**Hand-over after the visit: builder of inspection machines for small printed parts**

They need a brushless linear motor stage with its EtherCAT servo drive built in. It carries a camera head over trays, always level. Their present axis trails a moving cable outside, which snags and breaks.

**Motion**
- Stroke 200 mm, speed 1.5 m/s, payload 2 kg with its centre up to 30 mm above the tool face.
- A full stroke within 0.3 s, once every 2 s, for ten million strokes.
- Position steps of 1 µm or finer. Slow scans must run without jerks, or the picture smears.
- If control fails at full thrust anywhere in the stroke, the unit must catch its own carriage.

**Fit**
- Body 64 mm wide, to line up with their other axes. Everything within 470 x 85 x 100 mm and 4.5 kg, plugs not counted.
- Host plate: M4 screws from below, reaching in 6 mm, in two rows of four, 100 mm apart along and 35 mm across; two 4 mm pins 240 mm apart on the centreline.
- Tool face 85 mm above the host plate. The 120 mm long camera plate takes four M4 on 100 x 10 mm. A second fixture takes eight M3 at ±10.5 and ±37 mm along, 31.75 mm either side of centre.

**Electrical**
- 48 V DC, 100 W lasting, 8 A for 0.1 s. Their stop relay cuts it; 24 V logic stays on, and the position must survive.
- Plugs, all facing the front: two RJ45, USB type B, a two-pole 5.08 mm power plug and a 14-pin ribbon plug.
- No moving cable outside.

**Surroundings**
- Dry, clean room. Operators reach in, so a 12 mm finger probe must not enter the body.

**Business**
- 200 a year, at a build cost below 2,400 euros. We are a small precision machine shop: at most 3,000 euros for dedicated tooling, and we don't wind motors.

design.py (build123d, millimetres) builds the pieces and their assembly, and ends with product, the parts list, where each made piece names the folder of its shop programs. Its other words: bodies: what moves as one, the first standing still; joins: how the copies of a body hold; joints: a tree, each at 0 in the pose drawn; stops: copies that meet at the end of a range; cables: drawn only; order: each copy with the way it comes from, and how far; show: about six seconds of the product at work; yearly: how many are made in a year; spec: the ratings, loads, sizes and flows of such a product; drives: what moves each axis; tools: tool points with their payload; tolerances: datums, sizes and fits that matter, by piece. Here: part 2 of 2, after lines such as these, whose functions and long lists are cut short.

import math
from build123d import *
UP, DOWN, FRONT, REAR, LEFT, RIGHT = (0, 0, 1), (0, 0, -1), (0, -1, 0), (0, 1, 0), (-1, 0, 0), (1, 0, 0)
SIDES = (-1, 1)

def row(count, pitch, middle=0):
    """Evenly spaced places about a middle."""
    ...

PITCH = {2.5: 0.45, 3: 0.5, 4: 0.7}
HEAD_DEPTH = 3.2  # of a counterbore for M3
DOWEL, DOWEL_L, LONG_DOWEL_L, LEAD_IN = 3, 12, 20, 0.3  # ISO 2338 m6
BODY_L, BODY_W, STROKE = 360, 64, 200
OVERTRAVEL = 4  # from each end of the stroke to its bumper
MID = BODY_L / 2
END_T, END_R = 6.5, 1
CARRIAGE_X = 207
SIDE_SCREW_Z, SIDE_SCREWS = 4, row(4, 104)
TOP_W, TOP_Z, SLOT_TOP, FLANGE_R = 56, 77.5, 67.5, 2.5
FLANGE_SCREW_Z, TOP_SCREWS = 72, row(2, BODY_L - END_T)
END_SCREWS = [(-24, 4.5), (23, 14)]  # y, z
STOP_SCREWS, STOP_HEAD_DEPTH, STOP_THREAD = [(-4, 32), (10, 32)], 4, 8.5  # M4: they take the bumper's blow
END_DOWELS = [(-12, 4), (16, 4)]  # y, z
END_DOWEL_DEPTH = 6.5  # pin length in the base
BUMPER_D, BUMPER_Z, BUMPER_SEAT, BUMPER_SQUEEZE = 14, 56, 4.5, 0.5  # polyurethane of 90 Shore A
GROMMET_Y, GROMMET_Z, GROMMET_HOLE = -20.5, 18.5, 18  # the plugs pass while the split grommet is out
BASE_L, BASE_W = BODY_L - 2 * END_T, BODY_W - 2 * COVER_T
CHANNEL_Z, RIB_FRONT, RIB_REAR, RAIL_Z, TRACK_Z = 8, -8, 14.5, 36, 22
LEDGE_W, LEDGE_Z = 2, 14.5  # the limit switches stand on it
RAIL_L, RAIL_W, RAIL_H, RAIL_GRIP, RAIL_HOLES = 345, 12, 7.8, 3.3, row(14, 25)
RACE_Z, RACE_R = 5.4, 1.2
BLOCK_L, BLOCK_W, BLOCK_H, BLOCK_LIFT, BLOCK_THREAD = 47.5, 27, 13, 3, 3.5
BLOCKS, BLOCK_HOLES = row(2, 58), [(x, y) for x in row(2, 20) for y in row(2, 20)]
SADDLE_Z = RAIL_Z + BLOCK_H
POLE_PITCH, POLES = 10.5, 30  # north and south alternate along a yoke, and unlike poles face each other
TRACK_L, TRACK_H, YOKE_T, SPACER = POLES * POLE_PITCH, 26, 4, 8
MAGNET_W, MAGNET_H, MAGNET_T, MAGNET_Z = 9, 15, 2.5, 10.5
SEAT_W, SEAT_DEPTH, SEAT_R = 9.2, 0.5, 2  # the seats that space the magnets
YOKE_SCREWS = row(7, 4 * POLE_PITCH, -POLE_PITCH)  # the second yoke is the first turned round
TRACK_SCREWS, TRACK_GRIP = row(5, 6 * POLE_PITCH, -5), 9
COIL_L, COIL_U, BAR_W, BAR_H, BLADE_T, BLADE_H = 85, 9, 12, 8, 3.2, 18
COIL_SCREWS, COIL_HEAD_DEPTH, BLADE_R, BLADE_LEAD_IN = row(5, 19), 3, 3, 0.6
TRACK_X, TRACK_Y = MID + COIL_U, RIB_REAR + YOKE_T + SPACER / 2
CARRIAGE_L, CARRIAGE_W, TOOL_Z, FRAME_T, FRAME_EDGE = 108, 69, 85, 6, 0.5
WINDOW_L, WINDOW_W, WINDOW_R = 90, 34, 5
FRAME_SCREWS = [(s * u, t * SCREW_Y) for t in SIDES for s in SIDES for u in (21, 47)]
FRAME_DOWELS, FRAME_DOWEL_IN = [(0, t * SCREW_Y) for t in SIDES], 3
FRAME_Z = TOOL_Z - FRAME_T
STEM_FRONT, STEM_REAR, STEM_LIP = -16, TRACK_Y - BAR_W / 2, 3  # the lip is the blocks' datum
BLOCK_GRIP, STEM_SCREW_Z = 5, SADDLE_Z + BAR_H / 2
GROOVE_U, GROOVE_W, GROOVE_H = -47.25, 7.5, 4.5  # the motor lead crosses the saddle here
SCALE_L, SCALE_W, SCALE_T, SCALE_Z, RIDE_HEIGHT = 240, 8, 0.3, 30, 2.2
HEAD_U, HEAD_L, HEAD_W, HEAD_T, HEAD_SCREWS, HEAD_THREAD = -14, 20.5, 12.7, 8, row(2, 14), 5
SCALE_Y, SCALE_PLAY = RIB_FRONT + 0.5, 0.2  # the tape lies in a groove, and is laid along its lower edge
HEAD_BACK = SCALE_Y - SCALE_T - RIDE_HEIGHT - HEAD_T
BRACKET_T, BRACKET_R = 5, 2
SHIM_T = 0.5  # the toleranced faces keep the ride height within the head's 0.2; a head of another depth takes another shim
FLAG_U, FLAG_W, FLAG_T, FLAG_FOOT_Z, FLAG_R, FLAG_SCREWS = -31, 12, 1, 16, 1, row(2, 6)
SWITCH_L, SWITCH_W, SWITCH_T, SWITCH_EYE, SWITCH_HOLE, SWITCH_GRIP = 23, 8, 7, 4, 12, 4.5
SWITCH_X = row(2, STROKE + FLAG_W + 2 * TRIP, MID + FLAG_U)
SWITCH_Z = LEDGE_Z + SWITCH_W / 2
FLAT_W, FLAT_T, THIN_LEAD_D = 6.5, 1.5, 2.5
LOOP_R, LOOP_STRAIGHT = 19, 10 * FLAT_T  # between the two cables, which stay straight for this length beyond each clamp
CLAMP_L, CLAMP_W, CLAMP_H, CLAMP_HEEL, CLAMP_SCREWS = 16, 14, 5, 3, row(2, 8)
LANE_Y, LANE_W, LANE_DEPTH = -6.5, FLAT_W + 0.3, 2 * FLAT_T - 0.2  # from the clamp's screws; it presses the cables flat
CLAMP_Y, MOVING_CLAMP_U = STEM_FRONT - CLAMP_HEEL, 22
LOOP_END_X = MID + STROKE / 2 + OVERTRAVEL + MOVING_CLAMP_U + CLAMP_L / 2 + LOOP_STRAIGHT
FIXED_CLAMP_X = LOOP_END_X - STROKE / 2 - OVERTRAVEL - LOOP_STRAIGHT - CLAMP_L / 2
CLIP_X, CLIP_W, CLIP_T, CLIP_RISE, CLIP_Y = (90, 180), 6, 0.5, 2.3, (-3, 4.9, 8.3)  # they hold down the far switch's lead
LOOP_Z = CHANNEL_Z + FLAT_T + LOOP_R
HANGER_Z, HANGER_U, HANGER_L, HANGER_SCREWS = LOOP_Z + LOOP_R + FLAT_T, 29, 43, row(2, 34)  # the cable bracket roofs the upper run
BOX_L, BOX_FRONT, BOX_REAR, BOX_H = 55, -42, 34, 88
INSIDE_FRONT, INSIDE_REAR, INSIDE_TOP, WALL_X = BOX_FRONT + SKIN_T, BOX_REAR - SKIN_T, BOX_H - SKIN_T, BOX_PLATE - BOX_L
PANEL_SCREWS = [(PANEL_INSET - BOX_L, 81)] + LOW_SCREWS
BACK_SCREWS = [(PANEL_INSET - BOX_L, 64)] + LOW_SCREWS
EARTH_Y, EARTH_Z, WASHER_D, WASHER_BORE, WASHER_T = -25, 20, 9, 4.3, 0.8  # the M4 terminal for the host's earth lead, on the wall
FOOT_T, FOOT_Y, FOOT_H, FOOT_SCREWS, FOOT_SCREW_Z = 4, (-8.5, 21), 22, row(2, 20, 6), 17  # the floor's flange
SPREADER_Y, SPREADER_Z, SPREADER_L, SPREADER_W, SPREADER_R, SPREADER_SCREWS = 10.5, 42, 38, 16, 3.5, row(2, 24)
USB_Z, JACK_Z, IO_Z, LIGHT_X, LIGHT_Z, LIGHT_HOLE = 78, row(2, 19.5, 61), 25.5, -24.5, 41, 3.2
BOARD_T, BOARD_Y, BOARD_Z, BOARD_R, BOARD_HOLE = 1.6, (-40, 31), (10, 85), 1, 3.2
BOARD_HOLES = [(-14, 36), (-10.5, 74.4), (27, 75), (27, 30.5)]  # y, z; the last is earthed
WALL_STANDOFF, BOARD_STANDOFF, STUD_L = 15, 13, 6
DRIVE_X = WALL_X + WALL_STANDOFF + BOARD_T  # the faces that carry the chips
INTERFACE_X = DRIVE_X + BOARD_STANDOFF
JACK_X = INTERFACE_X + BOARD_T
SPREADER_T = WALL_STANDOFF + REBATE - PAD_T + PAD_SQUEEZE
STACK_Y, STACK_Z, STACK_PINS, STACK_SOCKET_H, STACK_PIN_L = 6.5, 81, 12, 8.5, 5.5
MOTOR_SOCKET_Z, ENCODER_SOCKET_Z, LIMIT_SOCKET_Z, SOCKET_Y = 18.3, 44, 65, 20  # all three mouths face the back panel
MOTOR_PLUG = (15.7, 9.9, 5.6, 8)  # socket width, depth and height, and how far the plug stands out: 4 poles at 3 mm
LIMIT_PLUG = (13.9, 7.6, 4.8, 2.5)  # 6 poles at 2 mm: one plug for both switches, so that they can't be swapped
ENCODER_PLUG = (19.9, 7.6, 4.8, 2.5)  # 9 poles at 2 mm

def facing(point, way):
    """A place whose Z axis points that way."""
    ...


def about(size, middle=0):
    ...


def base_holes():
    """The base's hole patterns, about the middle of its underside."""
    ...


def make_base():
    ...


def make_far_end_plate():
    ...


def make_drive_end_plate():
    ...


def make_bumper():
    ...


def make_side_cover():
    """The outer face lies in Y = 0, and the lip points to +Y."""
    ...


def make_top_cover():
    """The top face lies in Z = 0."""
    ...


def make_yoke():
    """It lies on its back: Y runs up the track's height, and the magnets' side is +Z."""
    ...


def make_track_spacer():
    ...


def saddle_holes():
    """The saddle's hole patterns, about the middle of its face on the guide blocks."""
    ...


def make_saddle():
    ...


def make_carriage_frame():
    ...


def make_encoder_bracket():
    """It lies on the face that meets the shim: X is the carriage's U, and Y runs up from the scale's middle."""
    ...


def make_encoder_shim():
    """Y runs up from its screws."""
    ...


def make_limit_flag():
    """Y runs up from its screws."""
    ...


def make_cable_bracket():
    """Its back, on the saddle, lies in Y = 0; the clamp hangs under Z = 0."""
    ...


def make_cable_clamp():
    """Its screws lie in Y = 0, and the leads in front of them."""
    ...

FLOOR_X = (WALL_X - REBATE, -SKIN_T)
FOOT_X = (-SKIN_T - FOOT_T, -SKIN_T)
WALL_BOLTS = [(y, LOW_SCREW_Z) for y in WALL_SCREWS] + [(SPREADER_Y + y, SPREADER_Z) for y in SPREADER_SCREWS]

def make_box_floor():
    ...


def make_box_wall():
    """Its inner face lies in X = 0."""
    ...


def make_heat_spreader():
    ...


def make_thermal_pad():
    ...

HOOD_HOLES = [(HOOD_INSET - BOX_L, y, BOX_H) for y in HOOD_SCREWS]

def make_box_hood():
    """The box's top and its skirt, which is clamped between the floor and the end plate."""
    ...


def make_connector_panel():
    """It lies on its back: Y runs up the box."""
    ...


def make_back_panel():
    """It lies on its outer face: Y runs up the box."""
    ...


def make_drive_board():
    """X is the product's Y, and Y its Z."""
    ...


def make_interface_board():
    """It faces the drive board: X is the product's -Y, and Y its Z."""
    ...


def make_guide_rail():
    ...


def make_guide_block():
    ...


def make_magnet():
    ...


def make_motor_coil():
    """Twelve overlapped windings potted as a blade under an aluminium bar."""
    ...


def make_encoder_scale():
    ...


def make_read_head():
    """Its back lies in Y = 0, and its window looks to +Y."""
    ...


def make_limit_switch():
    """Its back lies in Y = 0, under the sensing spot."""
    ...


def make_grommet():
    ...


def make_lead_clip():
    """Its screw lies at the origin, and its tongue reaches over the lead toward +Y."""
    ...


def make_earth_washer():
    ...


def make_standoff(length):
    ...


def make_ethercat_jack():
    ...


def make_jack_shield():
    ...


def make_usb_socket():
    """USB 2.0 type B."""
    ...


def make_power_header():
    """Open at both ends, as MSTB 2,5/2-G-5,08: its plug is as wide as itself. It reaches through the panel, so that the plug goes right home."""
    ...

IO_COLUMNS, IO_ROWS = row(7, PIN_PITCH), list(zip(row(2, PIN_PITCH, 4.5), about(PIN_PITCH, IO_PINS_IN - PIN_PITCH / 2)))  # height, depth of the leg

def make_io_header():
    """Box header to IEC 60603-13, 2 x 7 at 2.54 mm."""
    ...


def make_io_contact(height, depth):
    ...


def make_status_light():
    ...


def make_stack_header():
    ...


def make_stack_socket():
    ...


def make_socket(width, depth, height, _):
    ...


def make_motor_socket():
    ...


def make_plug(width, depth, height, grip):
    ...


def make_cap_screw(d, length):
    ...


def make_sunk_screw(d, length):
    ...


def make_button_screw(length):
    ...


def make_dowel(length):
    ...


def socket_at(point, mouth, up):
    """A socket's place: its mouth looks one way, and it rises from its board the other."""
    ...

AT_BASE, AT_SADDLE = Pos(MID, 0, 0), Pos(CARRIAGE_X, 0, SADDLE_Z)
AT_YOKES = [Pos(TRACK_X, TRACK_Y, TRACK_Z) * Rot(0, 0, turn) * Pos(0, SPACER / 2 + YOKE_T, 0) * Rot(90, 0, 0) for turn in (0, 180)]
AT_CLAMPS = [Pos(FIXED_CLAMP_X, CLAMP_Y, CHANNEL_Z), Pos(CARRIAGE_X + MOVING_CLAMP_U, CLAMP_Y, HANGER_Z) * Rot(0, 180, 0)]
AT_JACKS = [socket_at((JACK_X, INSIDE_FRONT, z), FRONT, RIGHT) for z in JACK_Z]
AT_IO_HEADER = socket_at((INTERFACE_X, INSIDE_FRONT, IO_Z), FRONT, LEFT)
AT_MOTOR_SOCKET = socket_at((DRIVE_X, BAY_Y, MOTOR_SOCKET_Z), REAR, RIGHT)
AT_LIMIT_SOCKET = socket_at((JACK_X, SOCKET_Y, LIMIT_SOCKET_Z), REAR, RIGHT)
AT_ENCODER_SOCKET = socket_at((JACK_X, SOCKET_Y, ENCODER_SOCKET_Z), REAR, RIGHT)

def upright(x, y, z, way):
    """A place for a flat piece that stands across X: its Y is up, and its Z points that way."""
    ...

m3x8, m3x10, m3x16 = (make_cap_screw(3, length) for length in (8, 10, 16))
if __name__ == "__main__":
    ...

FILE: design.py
    m25x6, m4x10, clip = make_cap_screw(2.5, 6), make_cap_screw(4, 10), make_lead_clip()
    sunk, small_sunk, button, long_button = make_sunk_screw(3, 8), make_sunk_screw(2.5, 6), make_button_screw(6), make_button_screw(10)
    dowel, long_dowel = make_dowel(DOWEL_L), make_dowel(LONG_DOWEL_L)
    yoke, magnet, guide_block, bumper, side_cover = make_yoke(), make_magnet(), make_guide_block(), make_bumper(), make_side_cover()
    clamp, switch, jack, shield = make_cable_clamp(), make_limit_switch(), make_ethercat_jack(), make_jack_shield()
    wall_standoff, board_standoff = make_standoff(WALL_STANDOFF), make_standoff(BOARD_STANDOFF)
    short_contact, long_contact = (make_io_contact(*sizes) for sizes in IO_ROWS)
    in_base, in_saddle = base_holes(), saddle_holes()
    assembly = Compound(children=[
        AT_BASE * make_base(),  # Base-1
        Pos(MID, 0, RAIL_Z) * make_guide_rail(),  # Guide rail-1
        *[Pos(MID + x, 0, RAIL_Z + RAIL_GRIP) * m3x10 for x in RAIL_HOLES],  # Rail screw
        *[Pos(CARRIAGE_X + u, 0, RAIL_Z) * guide_block for u in BLOCKS],  # Guide block
        Pos(TRACK_X, TRACK_Y, TRACK_Z) * make_track_spacer(),  # Track spacer-1
        *[place * yoke for place in AT_YOKES],  # Stator yoke
        *[place * Pos(x, MAGNET_Z, YOKE_T - SEAT_DEPTH) * magnet for place in AT_YOKES for x in row(POLES, POLE_PITCH)],  # Magnet
        *[place * facing((x, SPACER / 2, 0), DOWN) * sunk for place in AT_YOKES for x in YOKE_SCREWS],  # Yoke screw
        *[facing((TRACK_X + x, TRACK_Y, TRACK_Z - TRACK_GRIP), DOWN) * m3x16 for x in TRACK_SCREWS],  # Track screw
        Pos(MID + HEAD_U, SCALE_Y, SCALE_Z) * make_encoder_scale(),  # Encoder scale-1
        *[Pos(x, RIB_FRONT, SWITCH_Z) * switch for x in SWITCH_X],  # Limit switch
        *[facing((x - SWITCH_HOLE, RIB_FRONT - SWITCH_GRIP, SWITCH_Z), FRONT) * long_button for x in SWITCH_X],  # Switch screw
        *[Pos(x, CLAMP_Y, CHANNEL_Z) * clip for x in CLIP_X],  # Lead clip
        *[Pos(x, CLAMP_Y, CHANNEL_Z + CLIP_T) * button for x in CLIP_X],  # Clip screw
        AT_SADDLE * make_saddle(),  # Saddle-1
        *[AT_SADDLE * Pos(u, y, BLOCK_GRIP) * m3x8 for u, y, _ in in_saddle["blocks"]],  # Block screw
        Pos(CARRIAGE_X + COIL_U, TRACK_Y, SADDLE_Z) * make_motor_coil(),  # Motor coil-1
        *[AT_SADDLE * facing((u, y + BAR_W - COIL_HEAD_DEPTH, z), REAR) * m3x16 for u, y, z in in_saddle["coil"]],  # Coil screw
        Pos(CARRIAGE_X, STEM_FRONT, STEM_SCREW_Z) * Rot(90, 0, 0) * make_encoder_shim(),  # Encoder shim-1
        Pos(CARRIAGE_X, STEM_FRONT - SHIM_T, SCALE_Z) * Rot(90, 0, 0) * make_encoder_bracket(),  # Encoder bracket-1
        Pos(CARRIAGE_X + HEAD_U, HEAD_BACK, SCALE_Z) * make_read_head(),  # Encoder read head-1
        *[facing((CARRIAGE_X + HEAD_U + u, STEM_FRONT - BRACKET_T, SCALE_Z), FRONT) * m25x6 for u in HEAD_SCREWS],  # Head screw
        Pos(CARRIAGE_X + HANGER_U, STEM_FRONT, HANGER_Z) * make_cable_bracket(),  # Cable bracket-1
        *[AT_SADDLE * facing((u, y - BRACKET_T, z), FRONT) * m3x10 for u, y, z in in_saddle["brackets"]],  # Bracket screw
        *[place * clamp for place in AT_CLAMPS],  # Cable clamp
        *[place * Pos(x, 0, CLAMP_H) * long_button for place in AT_CLAMPS for x in CLAMP_SCREWS],  # Clamp screw
        Pos(CARRIAGE_X + FLAG_U, STEM_FRONT, STEM_SCREW_Z) * Rot(90, 0, 0) * make_limit_flag(),  # Limit flag-1
        *[AT_SADDLE * facing((u, y - FLAG_T, z), FRONT) * m25x6 for u, y, z in in_saddle["flag"]],  # Flag screw
        Pos(END_T / 2, 0, 0) * make_drive_end_plate(),  # Drive end plate-1
        Pos(BODY_L - END_T / 2, 0, 0) * make_far_end_plate(),  # Far end plate-1
        *[facing((END_T + END_DOWEL_DEPTH, y, z), LEFT) * long_dowel for y, z in END_DOWELS],  # Box dowel
        *[facing((BODY_L - END_T - END_DOWEL_DEPTH, y, z), RIGHT) * dowel for y, z in END_DOWELS],  # End dowel
        *[facing((MID + s * (MID - HEAD_DEPTH), y, z), (s, 0, 0)) * m3x10 for s in SIDES for y, z in END_SCREWS],  # End screw
        *[facing((MID + s * (MID - STOP_HEAD_DEPTH), y, z), (s, 0, 0)) * m4x10 for s in SIDES for y, z in STOP_SCREWS],  # Stop screw
        *[facing((MID + s * (BASE_L / 2 + BUMPER_SEAT), 0, BUMPER_Z), (-s, 0, 0)) * bumper for s in SIDES],  # Bumper
        facing((0, GROMMET_Y, GROMMET_Z), RIGHT) * make_grommet(),  # Grommet-1
        Pos(0, 0, 0) * make_box_floor(),  # Box floor-1
        *[facing((FOOT_X[0], y, FOOT_SCREW_Z), LEFT) * m3x10 for y in FOOT_SCREWS],  # Floor screw
        Pos(WALL_X, 0, 0) * make_box_wall(),  # Box wall-1
        *[facing((HEAD_DEPTH - BOX_L, y, z), LEFT) * m3x10 for y, z in WALL_BOLTS],  # Wall screw
        facing((-BOX_L, EARTH_Y, EARTH_Z), LEFT) * make_earth_washer(),  # Earth washer-1
        facing((-BOX_L - WASHER_T, EARTH_Y, EARTH_Z), LEFT) * m4x10,  # Earth screw-1
        upright(FLOOR_X[0], SPREADER_Y, SPREADER_Z, RIGHT) * make_heat_spreader(),  # Heat spreader-1
        upright(FLOOR_X[0] + SPREADER_T, SPREADER_Y, SPREADER_Z, RIGHT) * make_thermal_pad(),  # Thermal pad-1
        *[facing((WALL_X, y, z), RIGHT) * wall_standoff for y, z in BOARD_HOLES],  # Wall standoff
        upright(DRIVE_X - BOARD_T, 0, 0, RIGHT) * make_drive_board(),  # Drive board-1
        socket_at((DRIVE_X - BOARD_T, INSIDE_FRONT, USB_Z), FRONT, LEFT) * make_usb_socket(),  # USB socket-1
        socket_at((DRIVE_X, BOX_FRONT, USB_Z), FRONT, RIGHT) * make_power_header(),  # Power header-1
        AT_MOTOR_SOCKET * make_motor_socket(),  # Motor socket-1
        upright(DRIVE_X, STACK_Y, STACK_Z, RIGHT) * make_stack_header(),  # Stack header-1
        *[facing((DRIVE_X, y, z), RIGHT) * board_standoff for y, z in BOARD_HOLES],  # Board standoff
        upright(JACK_X, 0, 0, LEFT) * make_interface_board(),  # Interface board-1
        upright(INTERFACE_X, STACK_Y, STACK_Z, LEFT) * make_stack_socket(),  # Stack socket-1
        *[place * jack for place in AT_JACKS],  # EtherCAT jack
        *[place * shield for place in AT_JACKS],  # Jack shield
        AT_IO_HEADER * make_io_header(),  # IO header-1
        *[AT_IO_HEADER * Pos(x, 0, 0) * short_contact for x in IO_COLUMNS],  # Short IO contact
        *[AT_IO_HEADER * Pos(x, 0, 0) * long_contact for x in IO_COLUMNS],  # Long IO contact
        socket_at((INTERFACE_X, INSIDE_FRONT, LIGHT_Z), FRONT, LEFT) * make_status_light(),  # Status light-1
        AT_LIMIT_SOCKET * make_socket(*LIMIT_PLUG),  # Limit socket-1
        AT_ENCODER_SOCKET * make_socket(*ENCODER_PLUG),  # Encoder socket-1
        *[facing((JACK_X, y, z), RIGHT) * button for y, z in BOARD_HOLES],  # Board screw
        AT_MOTOR_SOCKET * make_plug(*MOTOR_PLUG),  # Motor plug-1
        AT_LIMIT_SOCKET * make_plug(*LIMIT_PLUG),  # Limit plug-1
        AT_ENCODER_SOCKET * make_plug(*ENCODER_PLUG),  # Encoder plug-1
        Pos(0, 0, 0) * make_box_hood(),  # Box hood-1
        *[Pos(point) * small_sunk for point in HOOD_HOLES],  # Hood screw
        Pos(0, INSIDE_FRONT, 0) * Rot(90, 0, 0) * make_connector_panel(),  # Connector panel-1
        *[facing((x, BOX_FRONT, z), FRONT) * small_sunk for x, z in PANEL_SCREWS],  # Panel screw
        Pos(0, BOX_REAR, 0) * Rot(90, 0, 0) * make_back_panel(),  # Back panel-1
        *[facing((x, BOX_REAR, z), REAR) * small_sunk for x, z in BACK_SCREWS],  # Panel screw
        *[AT_BASE * Rot(0, 0, turn) * Pos(0, -BODY_W / 2, 0) * side_cover for turn in (0, 180)],  # Side cover
        *[facing((MID + x, s * BODY_W / 2, SIDE_SCREW_Z), (0, s, 0)) * sunk for s in SIDES for x in SIDE_SCREWS],  # Side screw
        Pos(MID, 0, TOP_Z) * make_top_cover(),  # Top cover-1
        *[Pos(MID + x, 0, TOP_Z) * button for x in TOP_SCREWS],  # Top screw
        *[facing((MID + x, s * TOP_W / 2, FLANGE_SCREW_Z), (0, s, 0)) * button for s in SIDES for x in TOP_SCREWS],  # Flange screw
        *[facing((CARRIAGE_X + u, y, FRAME_Z + FRAME_DOWEL_IN), DOWN) * dowel for u, y in FRAME_DOWELS],  # Frame dowel
        Pos(CARRIAGE_X, 0, FRAME_Z) * make_carriage_frame(),  # Carriage frame-1
        *[Pos(CARRIAGE_X + u, y, TOOL_Z - HEAD_DEPTH) * m3x10 for u, y in FRAME_SCREWS],  # Frame screw
    ])


def copies(name, last, first=1):
    return [f"{name}-{k}" for k in range(first, last + 1)]


def made(name, material, finish):
    return {name: {"folder": name.lower().replace(" ", "_"), "material": material, "finish": finish}}


def standard(size, *names):
    return {name: {"bought": size, "finish": "stainless steel"} for name in names}


def unit(bought, finish, material, grams, **more):
    return {"bought": bought, "finish": finish, "material": material, "grams": grams, **more}


def thread(d, start, end, male=False):
    return {"male": male, "d": d, "pitch": PITCH[d], "from": list(start), "to": list(end)}


def standoff(length):
    return unit(f"hexagon standoff M3 x {length}, male-female", "nickel", "brass C360", round(0.2 * length, 1),
                threads=[thread(3, (0, 0, 0), (0, 0, -STUD_L), True), thread(3, (0, 0, length), (0, 0, length - STUD_L))])


def pinned(points, position, datums, *faces):
    """The tolerances of a piece that dowels locate."""
    return {"general": "ISO 2768-mK", "datums": datums, "features": [{"at": point, "size": "H7", "position": position} for point in points] + list(faces)}


def lead(body, radius, *corners):
    """Points and headings of a lead that is laid round corners with this radius."""
    corners = [Vector(corner) for corner in corners]
    ways = [(b - a).normalized() for a, b in zip(corners, corners[1:])]
    stations = [(corners[0], ways[0])]
    for corner, before, after in zip(corners[1:], ways, ways[1:]):
        half = math.radians(before.get_angle(after)) / 2
        if half < 0.01:
            stations.append((corner, after))
            continue
        reach, inward = radius * math.tan(half), (after - before).normalized()
        stations += [(corner - before * reach, before), (corner + inward * radius * (1 / math.cos(half) - 1), (before + after).normalized()),
                     (corner + after * reach, after)]
    stations.append((corners[-1], ways[-1]))
    return [[body, [round(v, 2) for v in point], [round(v, 3) for v in way]] for point, way in stations]


def loop(radius):
    """The loop, from the upper run down to the lower."""
    return [["frame", [LOOP_X, LANE, LOOP_Z + radius], RIGHT], ["frame", [LOOP_X + radius, LANE, LOOP_Z], DOWN],
            ["frame", [LOOP_X, LANE, LOOP_Z - radius], LEFT]]


def in_grommet(x, dy, dz):
    return x, GROMMET_Y + dy, GROMMET_Z + dz


def into_plug(socket, sizes, aside=0):
    """A lead's last corner, inside the back panel, and its end on the back of its plug."""
    x, y, z = (socket * Pos(0, -sizes[3], sizes[2] / 2 + 0.2)).position
    return (x, TURN_Y, z + aside), (x, y, z + aside)


def limit_loop(x, rise, aside):
    """A switch's lead in the box: up behind the jacks, and back down into the limit plug."""
    top = LIMIT_SOCKET_Z + aside + 2 * THIN_BEND + 0.5
    return (x, rise, SLIT_Z), (x, rise, top), (x, TURN_Y, top), *into_plug(AT_LIMIT_SOCKET, LIMIT_PLUG, aside)


TRAVEL = list(about(STROKE + 2 * OVERTRAVEL, MID - CARRIAGE_X))
LOOP_X, LANE, FRONT_LANE = LOOP_END_X - TRAVEL[1] / 2, CLAMP_Y + LANE_Y, -27.5
INNER_R, OUTER_R = about(FLAT_T, LOOP_R)
BEND, THIN_BEND = 4.5 * FLAT_T, 3.2 * THIN_LEAD_D  # where the leads lie still; there the flat cables are slit into their cores
CROSSING_X, CROSSING_Z = CARRIAGE_X + GROOVE_U, SADDLE_Z + GROOVE_H / 2
CLAMP_IN, CLAMP_OUT = about(CLAMP_L, CARRIAGE_X + MOVING_CLAMP_U)
FIXED_IN = FIXED_CLAMP_X + CLAMP_L / 2
SWITCH_TAIL, SWITCH_LEAD_Y = [x + SWITCH_EYE - SWITCH_L for x in SWITCH_X], RIB_FRONT - SWITCH_GRIP / 2
GUTTER = (RIB_FRONT - LEDGE_W - THIN_LEAD_D / 2 - 1.5, CHANNEL_Z + THIN_LEAD_D / 2)
SLIT_X, SLIT_Z, TURN_Y = JACK_X + 4, 29, INSIDE_REAR - 1.8  # the leads run rearward behind the interface board; their turns are the slack for unplugging

motor_lead = (
    lead("carriage", BEND, (CARRIAGE_X + COIL_U - COIL_L / 2, TRACK_Y, CROSSING_Z), (CROSSING_X, TRACK_Y, CROSSING_Z), (CROSSING_X, FRONT_LANE, CROSSING_Z),
         (CARRIAGE_X - 25, FRONT_LANE, CROSSING_Z), (CARRIAGE_X - 8, FRONT_LANE, LOOP_Z + OUTER_R), (CARRIAGE_X + 6, LANE, LOOP_Z + OUTER_R),
         (CLAMP_OUT, LANE, LOOP_Z + OUTER_R))
    + loop(OUTER_R)
    + lead("frame", BEND, (FIXED_IN, LANE, LOOP_Z - OUTER_R), (36, LANE, LOOP_Z - OUTER_R), in_grommet(14, -2.4, -3.5), in_grommet(SLIT_X, -2.4, -3.5),
           (SLIT_X, TURN_Y, MOTOR_SOCKET_Z), *into_plug(AT_MOTOR_SOCKET, MOTOR_PLUG)))
encoder_lead = (
    lead("carriage", BEND, (CARRIAGE_X + HEAD_U + HEAD_L / 2, HEAD_BACK + 3, SCALE_Z), (CARRIAGE_X + 5, HEAD_BACK + 3, SCALE_Z),
         (CLAMP_IN - 7, LANE, LOOP_Z + INNER_R), (CLAMP_OUT, LANE, LOOP_Z + INNER_R))
    + loop(INNER_R)
    + lead("frame", BEND, (FIXED_IN, LANE, LOOP_Z - INNER_R), (44, LANE, LOOP_Z - INNER_R), in_grommet(14, 1.8, -3), in_grommet(SLIT_X, 1.8, -3),
           (SLIT_X, 8, SLIT_Z), (SLIT_X, TURN_Y, SLIT_Z), *into_plug(AT_ENCODER_SOCKET, ENCODER_PLUG)))
home_lead = lead("frame", THIN_BEND, (SWITCH_TAIL[0], SWITCH_LEAD_Y, SWITCH_Z), (SWITCH_TAIL[0] - 3.5, SWITCH_LEAD_Y, SWITCH_Z), in_grommet(10, 3.8, 0.8),
                 in_grommet(SLIT_X, 3.8, 0.8), *limit_loop(SLIT_X, 0, -3))
far_lead = lead("frame", THIN_BEND, (SWITCH_TAIL[1], SWITCH_LEAD_Y, SWITCH_Z), (SWITCH_TAIL[1] - 5, SWITCH_LEAD_Y, SWITCH_Z), (SWITCH_TAIL[1] - 15, GUTTER[0], SWITCH_Z),
                (SWITCH_TAIL[1] - 35, *GUTTER), (60, *GUTTER), (42, -14.5, 11.5), (26, -19, 16.5), in_grommet(13, -1.5, 1.6), in_grommet(SLIT_X + 3, -1.5, 1.6),
                *limit_loop(SLIT_X + 3, -6, 3))

ALUMINIUM, SHEET, STAINLESS, STEEL = "aluminium 6061-T6", "aluminium 5052-H32", "stainless steel 304", "mild steel S235"

product = {
    "name": "Ironless linear motor stage with built-in EtherCAT servo drive",
    "yearly": 200,
    "pieces": {
        **made("Base", ALUMINIUM, "anodised aluminium"),
        **made("Drive end plate", ALUMINIUM, "nickel"),
        **made("Far end plate", ALUMINIUM, "nickel"),
        **made("Bumper", "TPU", "black rubber"),
        **made("Stator yoke", STEEL, "nickel"),
        **made("Track spacer", STEEL, "nickel"),
        **made("Saddle", ALUMINIUM, "nickel"),
        **made("Carriage frame", ALUMINIUM, "nickel"),
        **made("Encoder bracket", ALUMINIUM, "anodised aluminium"),
        **made("Encoder shim", STAINLESS, "stainless steel"),
        **made("Cable bracket", ALUMINIUM, "anodised aluminium"),
        **made("Cable clamp", ALUMINIUM, "anodised aluminium"),
        **made("Limit flag", "steel DC01", "zinc steel"),
        **made("Side cover", STAINLESS, "brushed stainless steel"),
        **made("Top cover", STAINLESS, "brushed stainless steel"),
        **made("Box floor", ALUMINIUM, "satin aluminium"),
        **made("Box wall", ALUMINIUM, "satin aluminium"),
        **made("Heat spreader", ALUMINIUM, "aluminium"),
        **made("Thermal pad", "silicone", "blue rubber"),
        **made("Box hood", SHEET, "satin aluminium"),
        **made("Connector panel", SHEET, "satin aluminium"),
        **made("Back panel", SHEET, "satin aluminium"),
        **made("Drive board", "FR4", "green plastic"),
        **made("Interface board", "FR4", "green plastic"),
        "Guide rail": unit("miniature profile rail, size 12, 345 long", "steel", "stainless steel 420", 210),
        "Guide block": unit("miniature ball guide block, size 12, long, light preload", "steel", "stainless steel 420", 50,
                            threads=[thread(3, (x, y, BLOCK_H), (x, y, BLOCK_H - BLOCK_THREAD)) for x, y in BLOCK_HOLES]),
        "Magnet": unit("NdFeB block magnet N45H, 15 x 9 x 2.5, nickel-plated", "nickel", "NdFeB", 2.5),
        "Motor coil": unit("ironless linear motor coil, three-phase, 60 V, 7 N/A, 12 N continuous, 48 N peak, flat lead 650 long", "black plastic", "copper", 100),
        "Encoder scale": unit("self-adhesive steel tape scale, 20 um pitch, with index, 240 x 8", "gold", STAINLESS, 4),
        "Encoder read head": unit("optical incremental linear encoder head, 0.5 um, RS-422, 5 V", "black paint", ALUMINIUM, 6,
                                  threads=[thread(2.5, (x, 0, 0), (x, HEAD_THREAD, 0)) for x in HEAD_SCREWS]),
        "Limit switch": unit("inductive proximity switch, 8 mm flat type, NPN, normally closed, 12 to 24 V", "dark grey plastic", "PBT-GF30", 3),
        "Grommet": unit("split rubber grommet for an 18 mm hole", "black rubber", "rubber", 1.6),
        "Lead clip": unit("one-hole cable clip for 2.5 mm, M3", "stainless steel", STAINLESS, 0.3),
        "Wall standoff": standoff(WALL_STANDOFF),
        "Board standoff": standoff(BOARD_STANDOFF),
        "EtherCAT jack": unit("RJ45 jack, latch up, shielded, with 10/100 magnetics", "black plastic", "PBT-GF30", 4),
        "Jack shield": unit("RJ45 jack, latch up, shielded, with 10/100 magnetics", "nickel", "brass C260", 1.5),
        "USB socket": unit("USB 2.0 type B socket, surface mount", "nickel", "PBT-GF30", 3, inside="black plastic"),
        "Power header": unit("terminal block header, 2 poles, 5.08 mm, open ends, 12 A, surface mount", "#1d4a32 plastic", "PA6-GF30", 1.2),
        "IO header": unit("box header, 2 x 7, 2.54 mm, right angle", "black plastic", "PBT-GF30", 1.4),
        "Short IO contact": unit("box header, 2 x 7, 2.54 mm, right angle", "gold", "brass C260", 0.05),
        "Long IO contact": unit("box header, 2 x 7, 2.54 mm, right angle", "gold", "brass C260", 0.07),
        "Status light": unit("3 mm LED in a right-angle holder, 2 V 5 mA", "grey plastic", "PA6", 0.4),
        "Stack header": unit("board stacking pin header, 2 x 12, 2.54 mm", "black plastic", "PBT-GF30", 2),
        "Stack socket": unit("pin socket, 2 x 12, 2.54 mm", "black plastic", "PBT-GF30", 2),
        "Motor socket": unit("Micro-Fit 3.0 header, 4 poles, right angle, 8.5 A", "black plastic", "PA6-GF30", 1.2),
        "Motor plug": unit("Micro-Fit 3.0 latching plug, 4 poles, 8.5 A", "black plastic", "PA6", 1.2),
        "Limit socket": unit("JST PH header, 6 poles, side entry", "white plastic", "PA6", 0.4),
        "Limit plug": unit("JST PH plug, 6 poles", "white plastic", "PA6", 0.3),
        "Encoder socket": unit("JST PH header, 9 poles, side entry", "white plastic", "PA6", 0.6),
        "Encoder plug": unit("JST PH plug, 9 poles", "white plastic", "PA6", 0.5),
        # Every screw of the carriage, the rail, the track, the switches and the end plates is set with medium thread lock.
        **standard("ISO4762 M3x8", "Block screw"),
        **standard("ISO4762 M3x10", "Rail screw", "End screw", "Frame screw", "Bracket screw", "Floor screw", "Wall screw"),
        **standard("ISO4762 M3x16", "Track screw", "Coil screw"),
        **standard("ISO4762 M4x10", "Earth screw"),
        "Stop screw": {"bought": "ISO4762 M4x10 12.9", "finish": "blackened steel"},  # alloy steel for the bumper's blow, tightened to 2.5 N m
        **standard("ISO7089 M4", "Earth washer"),
        **standard("ISO4762 M2.5x6", "Head screw", "Flag screw"),
        **standard("ISO10642 M3x8", "Yoke screw", "Side screw"),
        **standard("ISO10642 M2.5x6", "Hood screw", "Panel screw"),
        **standard("ISO7380 M3x6", "Top screw", "Flange screw", "Board screw", "Clip screw"),
        **standard("ISO7380 M3x10", "Switch screw", "Clamp screw"),
        **standard("ISO2338 3x12", "End dowel", "Frame dowel"),

        **standard("ISO2338 3x20", "Box dowel"),
    },
    "bodies": {
        "frame": ["Base-1"],
        "carriage": ["Saddle-1", "Carriage frame-1", "Motor coil-1", "Encoder bracket-1", "Encoder read head-1", "Cable bracket-1", "Cable clamp-2",
                     "Encoder shim-1", "Limit flag-1", *copies("Guide block", 2), *copies("Block screw", 8), *copies("Coil screw", 5), *copies("Head screw", 2),
                     *copies("Bracket screw", 4), *copies("Clamp screw", 4, 3), *copies("Flag screw", 2), *copies("Frame dowel", 2), *copies("Frame screw", 8)],
    },
    "joins": [
        *[[f"Magnet-{k + 1}", f"Stator yoke-{k // POLES + 1}", "glue"] for k in range(2 * POLES)],
        ["Encoder scale-1", "Base-1", "glue"],
        ["Bumper-1", "Drive end plate-1", "press"], ["Bumper-2", "Far end plate-1", "press"],
        ["Thermal pad-1", "Heat spreader-1", "glue"],  # it clings by its own tack until the board squeezes it
        *[[pin, "Base-1", "press"] for pin in copies("Box dowel", 2) + copies("End dowel", 2)],
        *[[pin, "Saddle-1", "press"] for pin in copies("Frame dowel", 2)],
        *[[part, "Drive board-1", "solder"] for part in ("USB socket-1", "Power header-1", "Motor socket-1", "Stack header-1")],
        *[[part, "Interface board-1", "solder"] for part in ("Stack socket-1", "IO header-1", "Status light-1", "Encoder socket-1", "Limit socket-1",
                                                             *copies("EtherCAT jack", 2))],
        *[[f"{name} plug-1", f"{name} socket-1", "snap"] for name in ("Motor", "Encoder", "Limit")],
    ],
    "joints": [{"name": "X axis", "type": "slide", "on": "frame", "moves": "carriage", "at": [CARRIAGE_X, 0, RAIL_Z + RACE_Z], "axis": RIGHT,
                "range": TRAVEL}],  # the stroke, and the overtravel to each bumper
    "stops": [{"joint": "X axis", "at": end, "between": ["Saddle-1", bumper]} for end, bumper in zip(TRAVEL, copies("Bumper", 2))],
    "drives": [{"joint": "X axis", "by": ["Stator yoke-1", "Motor coil-1"], "rated": 12, "peak": 48, "speed": 1500, "brake": False}],
    "tools": [{"on": "Carriage frame-1", "at": [CARRIAGE_X, 0, TOOL_Z], "payload_kg": 2}],
    # Motor rail: 48 V DC from the host, 2 A lasting and 8 A for 0.1 s, by the power header, a slow 3 A fuse and a polarity guard. The host's stop relay cuts it.
    # Logic rail: 24 V DC, 0.3 A, by the IO header; diodes join it to the motor rail, so the position count outlives a stop. Each feed has its own fuse.
    # 12 V, 0.4 A: from the drive board's converter, for the gate drivers, the limit switches and the other converters.
    # 5 V, 0.5 A, on the interface board, for the read head; 3.3 V on each board for its chips.
    # Motor coil: three 100 V half bridges on the drive board, 1.7 A lasting and 6.8 A peak (rms), by the motor lead (U, V, W and earth, 0.25 mm2, shielded).
    # The controller limits the coil's heat from the phase currents, and trips on overspeed, following error and a lost encoder.
    # Braking: the coil's resistance and the logic's draw take all but 0.1 J, which lifts the bus to 57 V, so there is no brake resistor.
    # Read head: RS-422 receiver on the interface board, by the encoder lead (4 shielded pairs).
    # Limit switches: filtered inputs on the interface board, by a three-core lead each.
    # IO header: three 24 V inputs on optocouplers.
    # Earth: the host's lead lands on the M4 screw in the box's wall. The box is passivated and the end plates are nickel-plated, so their joints conduct;
    # the base is left bare at its ends and seats. The lower rear standoffs earth the shields, and the motor lead's fourth core the carriage.
    # Motor and encoder lead are self-supporting flat cables, 6.5 x 1.5: a cambered stainless band in the jacket keeps the runs straight and the loop round.
    "cables": [
        {"d": FLAT_T, "finish": "black rubber", "through": motor_lead},
        {"d": FLAT_T, "finish": "grey rubber", "through": encoder_lead},
        {"d": THIN_LEAD_D, "finish": "black rubber", "through": home_lead},
        {"d": THIN_LEAD_D, "finish": "black rubber", "through": far_lead},
    ],
    "order": [
        {"put": ["Base-1"]},
        {"put": ["Guide rail-1"], "from": UP, "travel": 20},
        {"put": copies("Rail screw", 14), "from": UP, "travel": 20},
        # The track is screwed up bare, so that no magnet ever pulls on a loose yoke. Then each magnet is pushed down its glued seat,
        # the second row behind a 4 mm plastic strip that fills the gap until the glue has set.
        {"group": "track", "steps": [
            {"put": ["Track spacer-1"]},
            {"put": ["Stator yoke-1"], "from": REAR, "travel": 20}, {"put": copies("Yoke screw", 7), "from": REAR, "travel": 15},
            {"put": ["Stator yoke-2"], "from": FRONT, "travel": 20}, {"put": copies("Yoke screw", 14, 8), "from": FRONT, "travel": 15},
            {"put": copies("Magnet", POLES), "from": UP, "travel": 20}, {"put": copies("Magnet", 2 * POLES, POLES + 1), "from": UP, "travel": 20}]},
        {"put": ["@track"], "from": UP, "travel": 40},
        {"put": copies("Track screw", 5), "from": DOWN, "travel": 35},
        {"put": ["Encoder scale-1"], "from": FRONT, "travel": 30},
        {"put": copies("Limit switch", 2), "from": FRONT, "travel": 30},
        {"put": copies("Switch screw", 2), "from": FRONT, "travel": 35},
        {"put": copies("Lead clip", 2), "from": FRONT, "travel": 25},
        {"put": copies("Clip screw", 2), "from": UP, "travel": 50},
        # This clamp is left slack, and drawn tight over the leads once the loop is laid, with the carriage pushed aside
        {"put": ["Cable clamp-1"], "from": UP, "travel": 50},
        {"put": copies("Clamp screw", 2), "from": UP, "travel": 50},
        {"group": "mover", "steps": [
            {"put": ["Saddle-1"]},
            {"put": copies("Frame dowel", 2), "from": UP, "travel": 15},
            {"put": ["Motor coil-1"], "from": REAR, "travel": 25}, {"put": copies("Coil screw", 5), "from": REAR, "travel": 30},
            {"put": copies("Guide block", 2), "from": DOWN, "travel": 15}, {"put": copies("Block screw", 8), "from": UP, "travel": 40}]},
        # The blocks run off their arbor onto the rail, and guide the blade into the track's open end.
        {"put": ["@mover"], "from": RIGHT, "travel": 220},
        {"group": "encoder", "steps": [
            {"put": ["Encoder bracket-1"]}, {"put": ["Encoder read head-1"], "from": REAR, "travel": 10},
            {"put": copies("Head screw", 2), "from": FRONT, "travel": 10}]},
        {"put": ["Encoder shim-1"], "from": FRONT, "travel": 25},
        {"put": ["@encoder"], "from": FRONT, "travel": 30},
        {"put": copies("Bracket screw", 2), "from": FRONT, "travel": 25},
        {"group": "lead anchor", "steps": [
            {"put": ["Cable bracket-1"]}, {"put": ["Cable clamp-2"], "from": DOWN, "travel": 25}, {"put": copies("Clamp screw", 4, 3), "from": DOWN, "travel": 25}]},
        {"put": ["@lead anchor"], "from": FRONT, "travel": 25},
        {"put": copies("Bracket screw", 4, 3), "from": FRONT, "travel": 25},
        {"put": ["Limit flag-1"], "from": FRONT, "travel": 25},
        {"put": copies("Flag screw", 2), "from": FRONT, "travel": 25},
        {"put": copies("Box dowel", 2), "from": LEFT, "travel": 15},
        {"put": copies("End dowel", 2), "from": RIGHT, "travel": 15},
        {"group": "drive end", "steps": [{"put": ["Drive end plate-1"]}, {"put": ["Bumper-1"], "from": RIGHT, "travel": 10}]},
        {"put": ["@drive end"], "from": LEFT, "travel": 35},
        {"put": copies("End screw", 2) + copies("Stop screw", 2), "from": LEFT, "travel": 30},
        {"put": ["Grommet-1"], "from": LEFT, "travel": 12},
        {"group": "far end", "steps": [{"put": ["Far end plate-1"]}, {"put": ["Bumper-2"], "from": LEFT, "travel": 10}]},
        {"put": ["@far end"], "from": RIGHT, "travel": 30},
        {"put": copies("End screw", 4, 3) + copies("Stop screw", 4, 3), "from": RIGHT, "travel": 20},
        {"put": ["Box hood-1"], "from": LEFT, "travel": 20},
        {"put": ["Box floor-1"], "from": LEFT, "travel": 60},
        {"put": copies("Floor screw", 2), "from": LEFT, "travel": 60},
        {"group": "drive card", "steps": [
            {"put": ["Drive board-1"]}, {"put": ["USB socket-1"], "from": LEFT, "travel": 10},
            {"put": ["Power header-1", "Motor socket-1", "Stack header-1"], "from": RIGHT, "travel": 15}]},
        {"group": "interface card", "steps": [
            {"put": ["Interface board-1"]}, {"put": ["Stack socket-1", "Status light-1"], "from": LEFT, "travel": 15},
            {"put": ["IO header-1", *copies("Short IO contact", 7), *copies("Long IO contact", 7)], "from": LEFT, "travel": 15},
            {"put": [*copies("EtherCAT jack", 2), *copies("Jack shield", 2), "Limit socket-1", "Encoder socket-1"], "from": RIGHT, "travel": 15}]},
        {"group": "servo drive", "steps": [
            {"put": ["Box wall-1"]}, {"put": copies("Wall standoff", 4), "from": RIGHT, "travel": 25},
            {"put": ["Heat spreader-1"], "from": RIGHT, "travel": 10}, {"put": copies("Wall screw", 4, 3), "from": LEFT, "travel": 20},
            {"put": ["Thermal pad-1"], "from": RIGHT, "travel": 10},
            {"put": ["@drive card"], "from": RIGHT, "travel": 20}, {"put": copies("Board standoff", 4), "from": RIGHT, "travel": 25},
            {"put": ["@interface card"], "from": RIGHT, "travel": 20}, {"put": copies("Board screw", 4), "from": RIGHT, "travel": 25}]},
        # The leads lie along the skirt, and their plugs hang out of the open back.
        {"put": ["@servo drive"], "from": LEFT, "travel": 60},
        {"put": copies("Wall screw", 2), "from": LEFT, "travel": 20},
        {"put": ["Earth washer-1"], "from": LEFT, "travel": 10}, {"put": ["Earth screw-1"], "from": LEFT, "travel": 20},
        {"put": copies("Hood screw", 2), "from": UP, "travel": 15},
        {"put": ["Motor plug-1", "Encoder plug-1", "Limit plug-1"], "from": REAR, "travel": 30},
        {"put": ["Back panel-1"], "from": REAR, "travel": 15},
        {"put": copies("Panel screw", 6, 4), "from": REAR, "travel": 15},
        {"put": ["Connector panel-1"], "from": FRONT, "travel": 15},
        {"put": copies("Panel screw", 3), "from": FRONT, "travel": 15},
        {"put": ["Side cover-1"], "from": FRONT, "travel": 30}, {"put": copies("Side screw", 4), "from": FRONT, "travel": 25},
        {"put": ["Side cover-2"], "from": REAR, "travel": 30}, {"put": copies("Side screw", 8, 5), "from": REAR, "travel": 25},
        {"put": ["Top cover-1"], "from": UP, "travel": 30},
        {"put": copies("Top screw", 2), "from": UP, "travel": 25},
        {"put": copies("Flange screw", 2), "from": FRONT, "travel": 25},
        {"put": copies("Flange screw", 4, 3), "from": REAR, "travel": 25},
        {"put": ["Carriage frame-1"], "from": UP, "travel": 15},
        {"put": copies("Frame screw", 8), "from": UP, "travel": 20},
    ],
    # Coil gap, at worst: rib 0.03, yoke 0.03, spacer 0.02, saddle 0.03, block 0.025, magnet and glue 0.08 and blade 0.1 leave 0.08 of the 0.4.
    # Dowel holes and slots are masked for plating, so their sizes hold on the finished pieces.
    "tolerances": {
        "Base": pinned([(s * (BASE_L - END_DOWEL_DEPTH) / 2, y, z) for s in SIDES for y, z in END_DOWELS], 0.04,
                       [(0, 0, 0), (0, RAIL_W / 2, RAIL_Z + 1), (BASE_L / 2, 0, TRACK_Z)],
                       {"at": (0, 0, RAIL_Z), "place": 0.02, "ra": 1.6}, {"at": (0, TRACK_Y, TRACK_Z), "place": 0.05},
                       {"at": (0, RIB_REAR, TRACK_Z + SPACER), "place": 0.03}, {"at": (0, SCALE_Y, SCALE_Z), "place": 0.03}),
        "Stator yoke": pinned([], 0, [(0, SPACER, 0), (0, 0, YOKE_T / 2)], {"at": (0, SPACER, YOKE_T), "place": 0.01},
                              {"at": (POLE_PITCH / 2, MAGNET_Z + MAGNET_H / 2, YOKE_T - SEAT_DEPTH), "place": 0.03}),
        "Track spacer": pinned([], 0, [(0, -SPACER / 2, SPACER / 2), (0, 0, 0)], {"at": (0, SPACER / 2, SPACER / 2), "place": 0.02}),
        **{name: pinned([(0, *END_DOWELS[0])], 0.05, [(s * END_T / 2, 0, RAIL_Z), (0, 0, 0)]) for name, s in (("Drive end plate", 1), ("Far end plate", -1))},
        "Saddle": pinned([(u, y, FRAME_Z - SADDLE_Z - FRAME_DOWEL_IN) for u, y in FRAME_DOWELS], 0.05, [(0, 0, 0), (0, -BLOCK_W / 2, -1)],
                         {"at": (0, STEM_REAR, BAR_H / 2), "place": 0.03}, {"at": (CARRIAGE_L / 4, STEM_FRONT, BAR_H / 2), "place": 0.05}),
        "Carriage frame": pinned([(*FRAME_DOWELS[0], FRAME_T / 2)], 0.05, [(0, WINDOW_W / 2 + 1, 0), (0, CARRIAGE_W / 2, 1)]),
    },
    "show": [{"move": {"X axis": MID - STROKE / 2 - CARRIAGE_X}, "seconds": 1.4}, {"move": {"X axis": MID + STROKE / 2 - CARRIAGE_X}, "seconds": 1.2},
             *[{"move": {"X axis": MID + step - CARRIAGE_X}, "seconds": 0.6} for step in (50, 0, -50, -100)], {"move": {"X axis": 0}, "seconds": 1}],
    "spec": {"grams": 3900, "volts": 48, "watts": 100, "size": [BODY_L + BOX_L + WASHER_T + 4, CARRIAGE_W / 2 - BOX_FRONT, BOX_H],
             # The blow of a runaway: 48 N over the whole stroke are 9.8 J, which squeeze a bumper to half. At the rated speed it is 2.9 J and 1,450 N.
             "loads": [{"on": f"{name} end plate-1", "newtons": 3600, "way": (s, 0, 0), "at": [MID + s * (BASE_L / 2 + BUMPER_SEAT), 0, BUMPER_Z]}
                       for name, s in zip(("Drive", "Far"), SIDES)]},
}
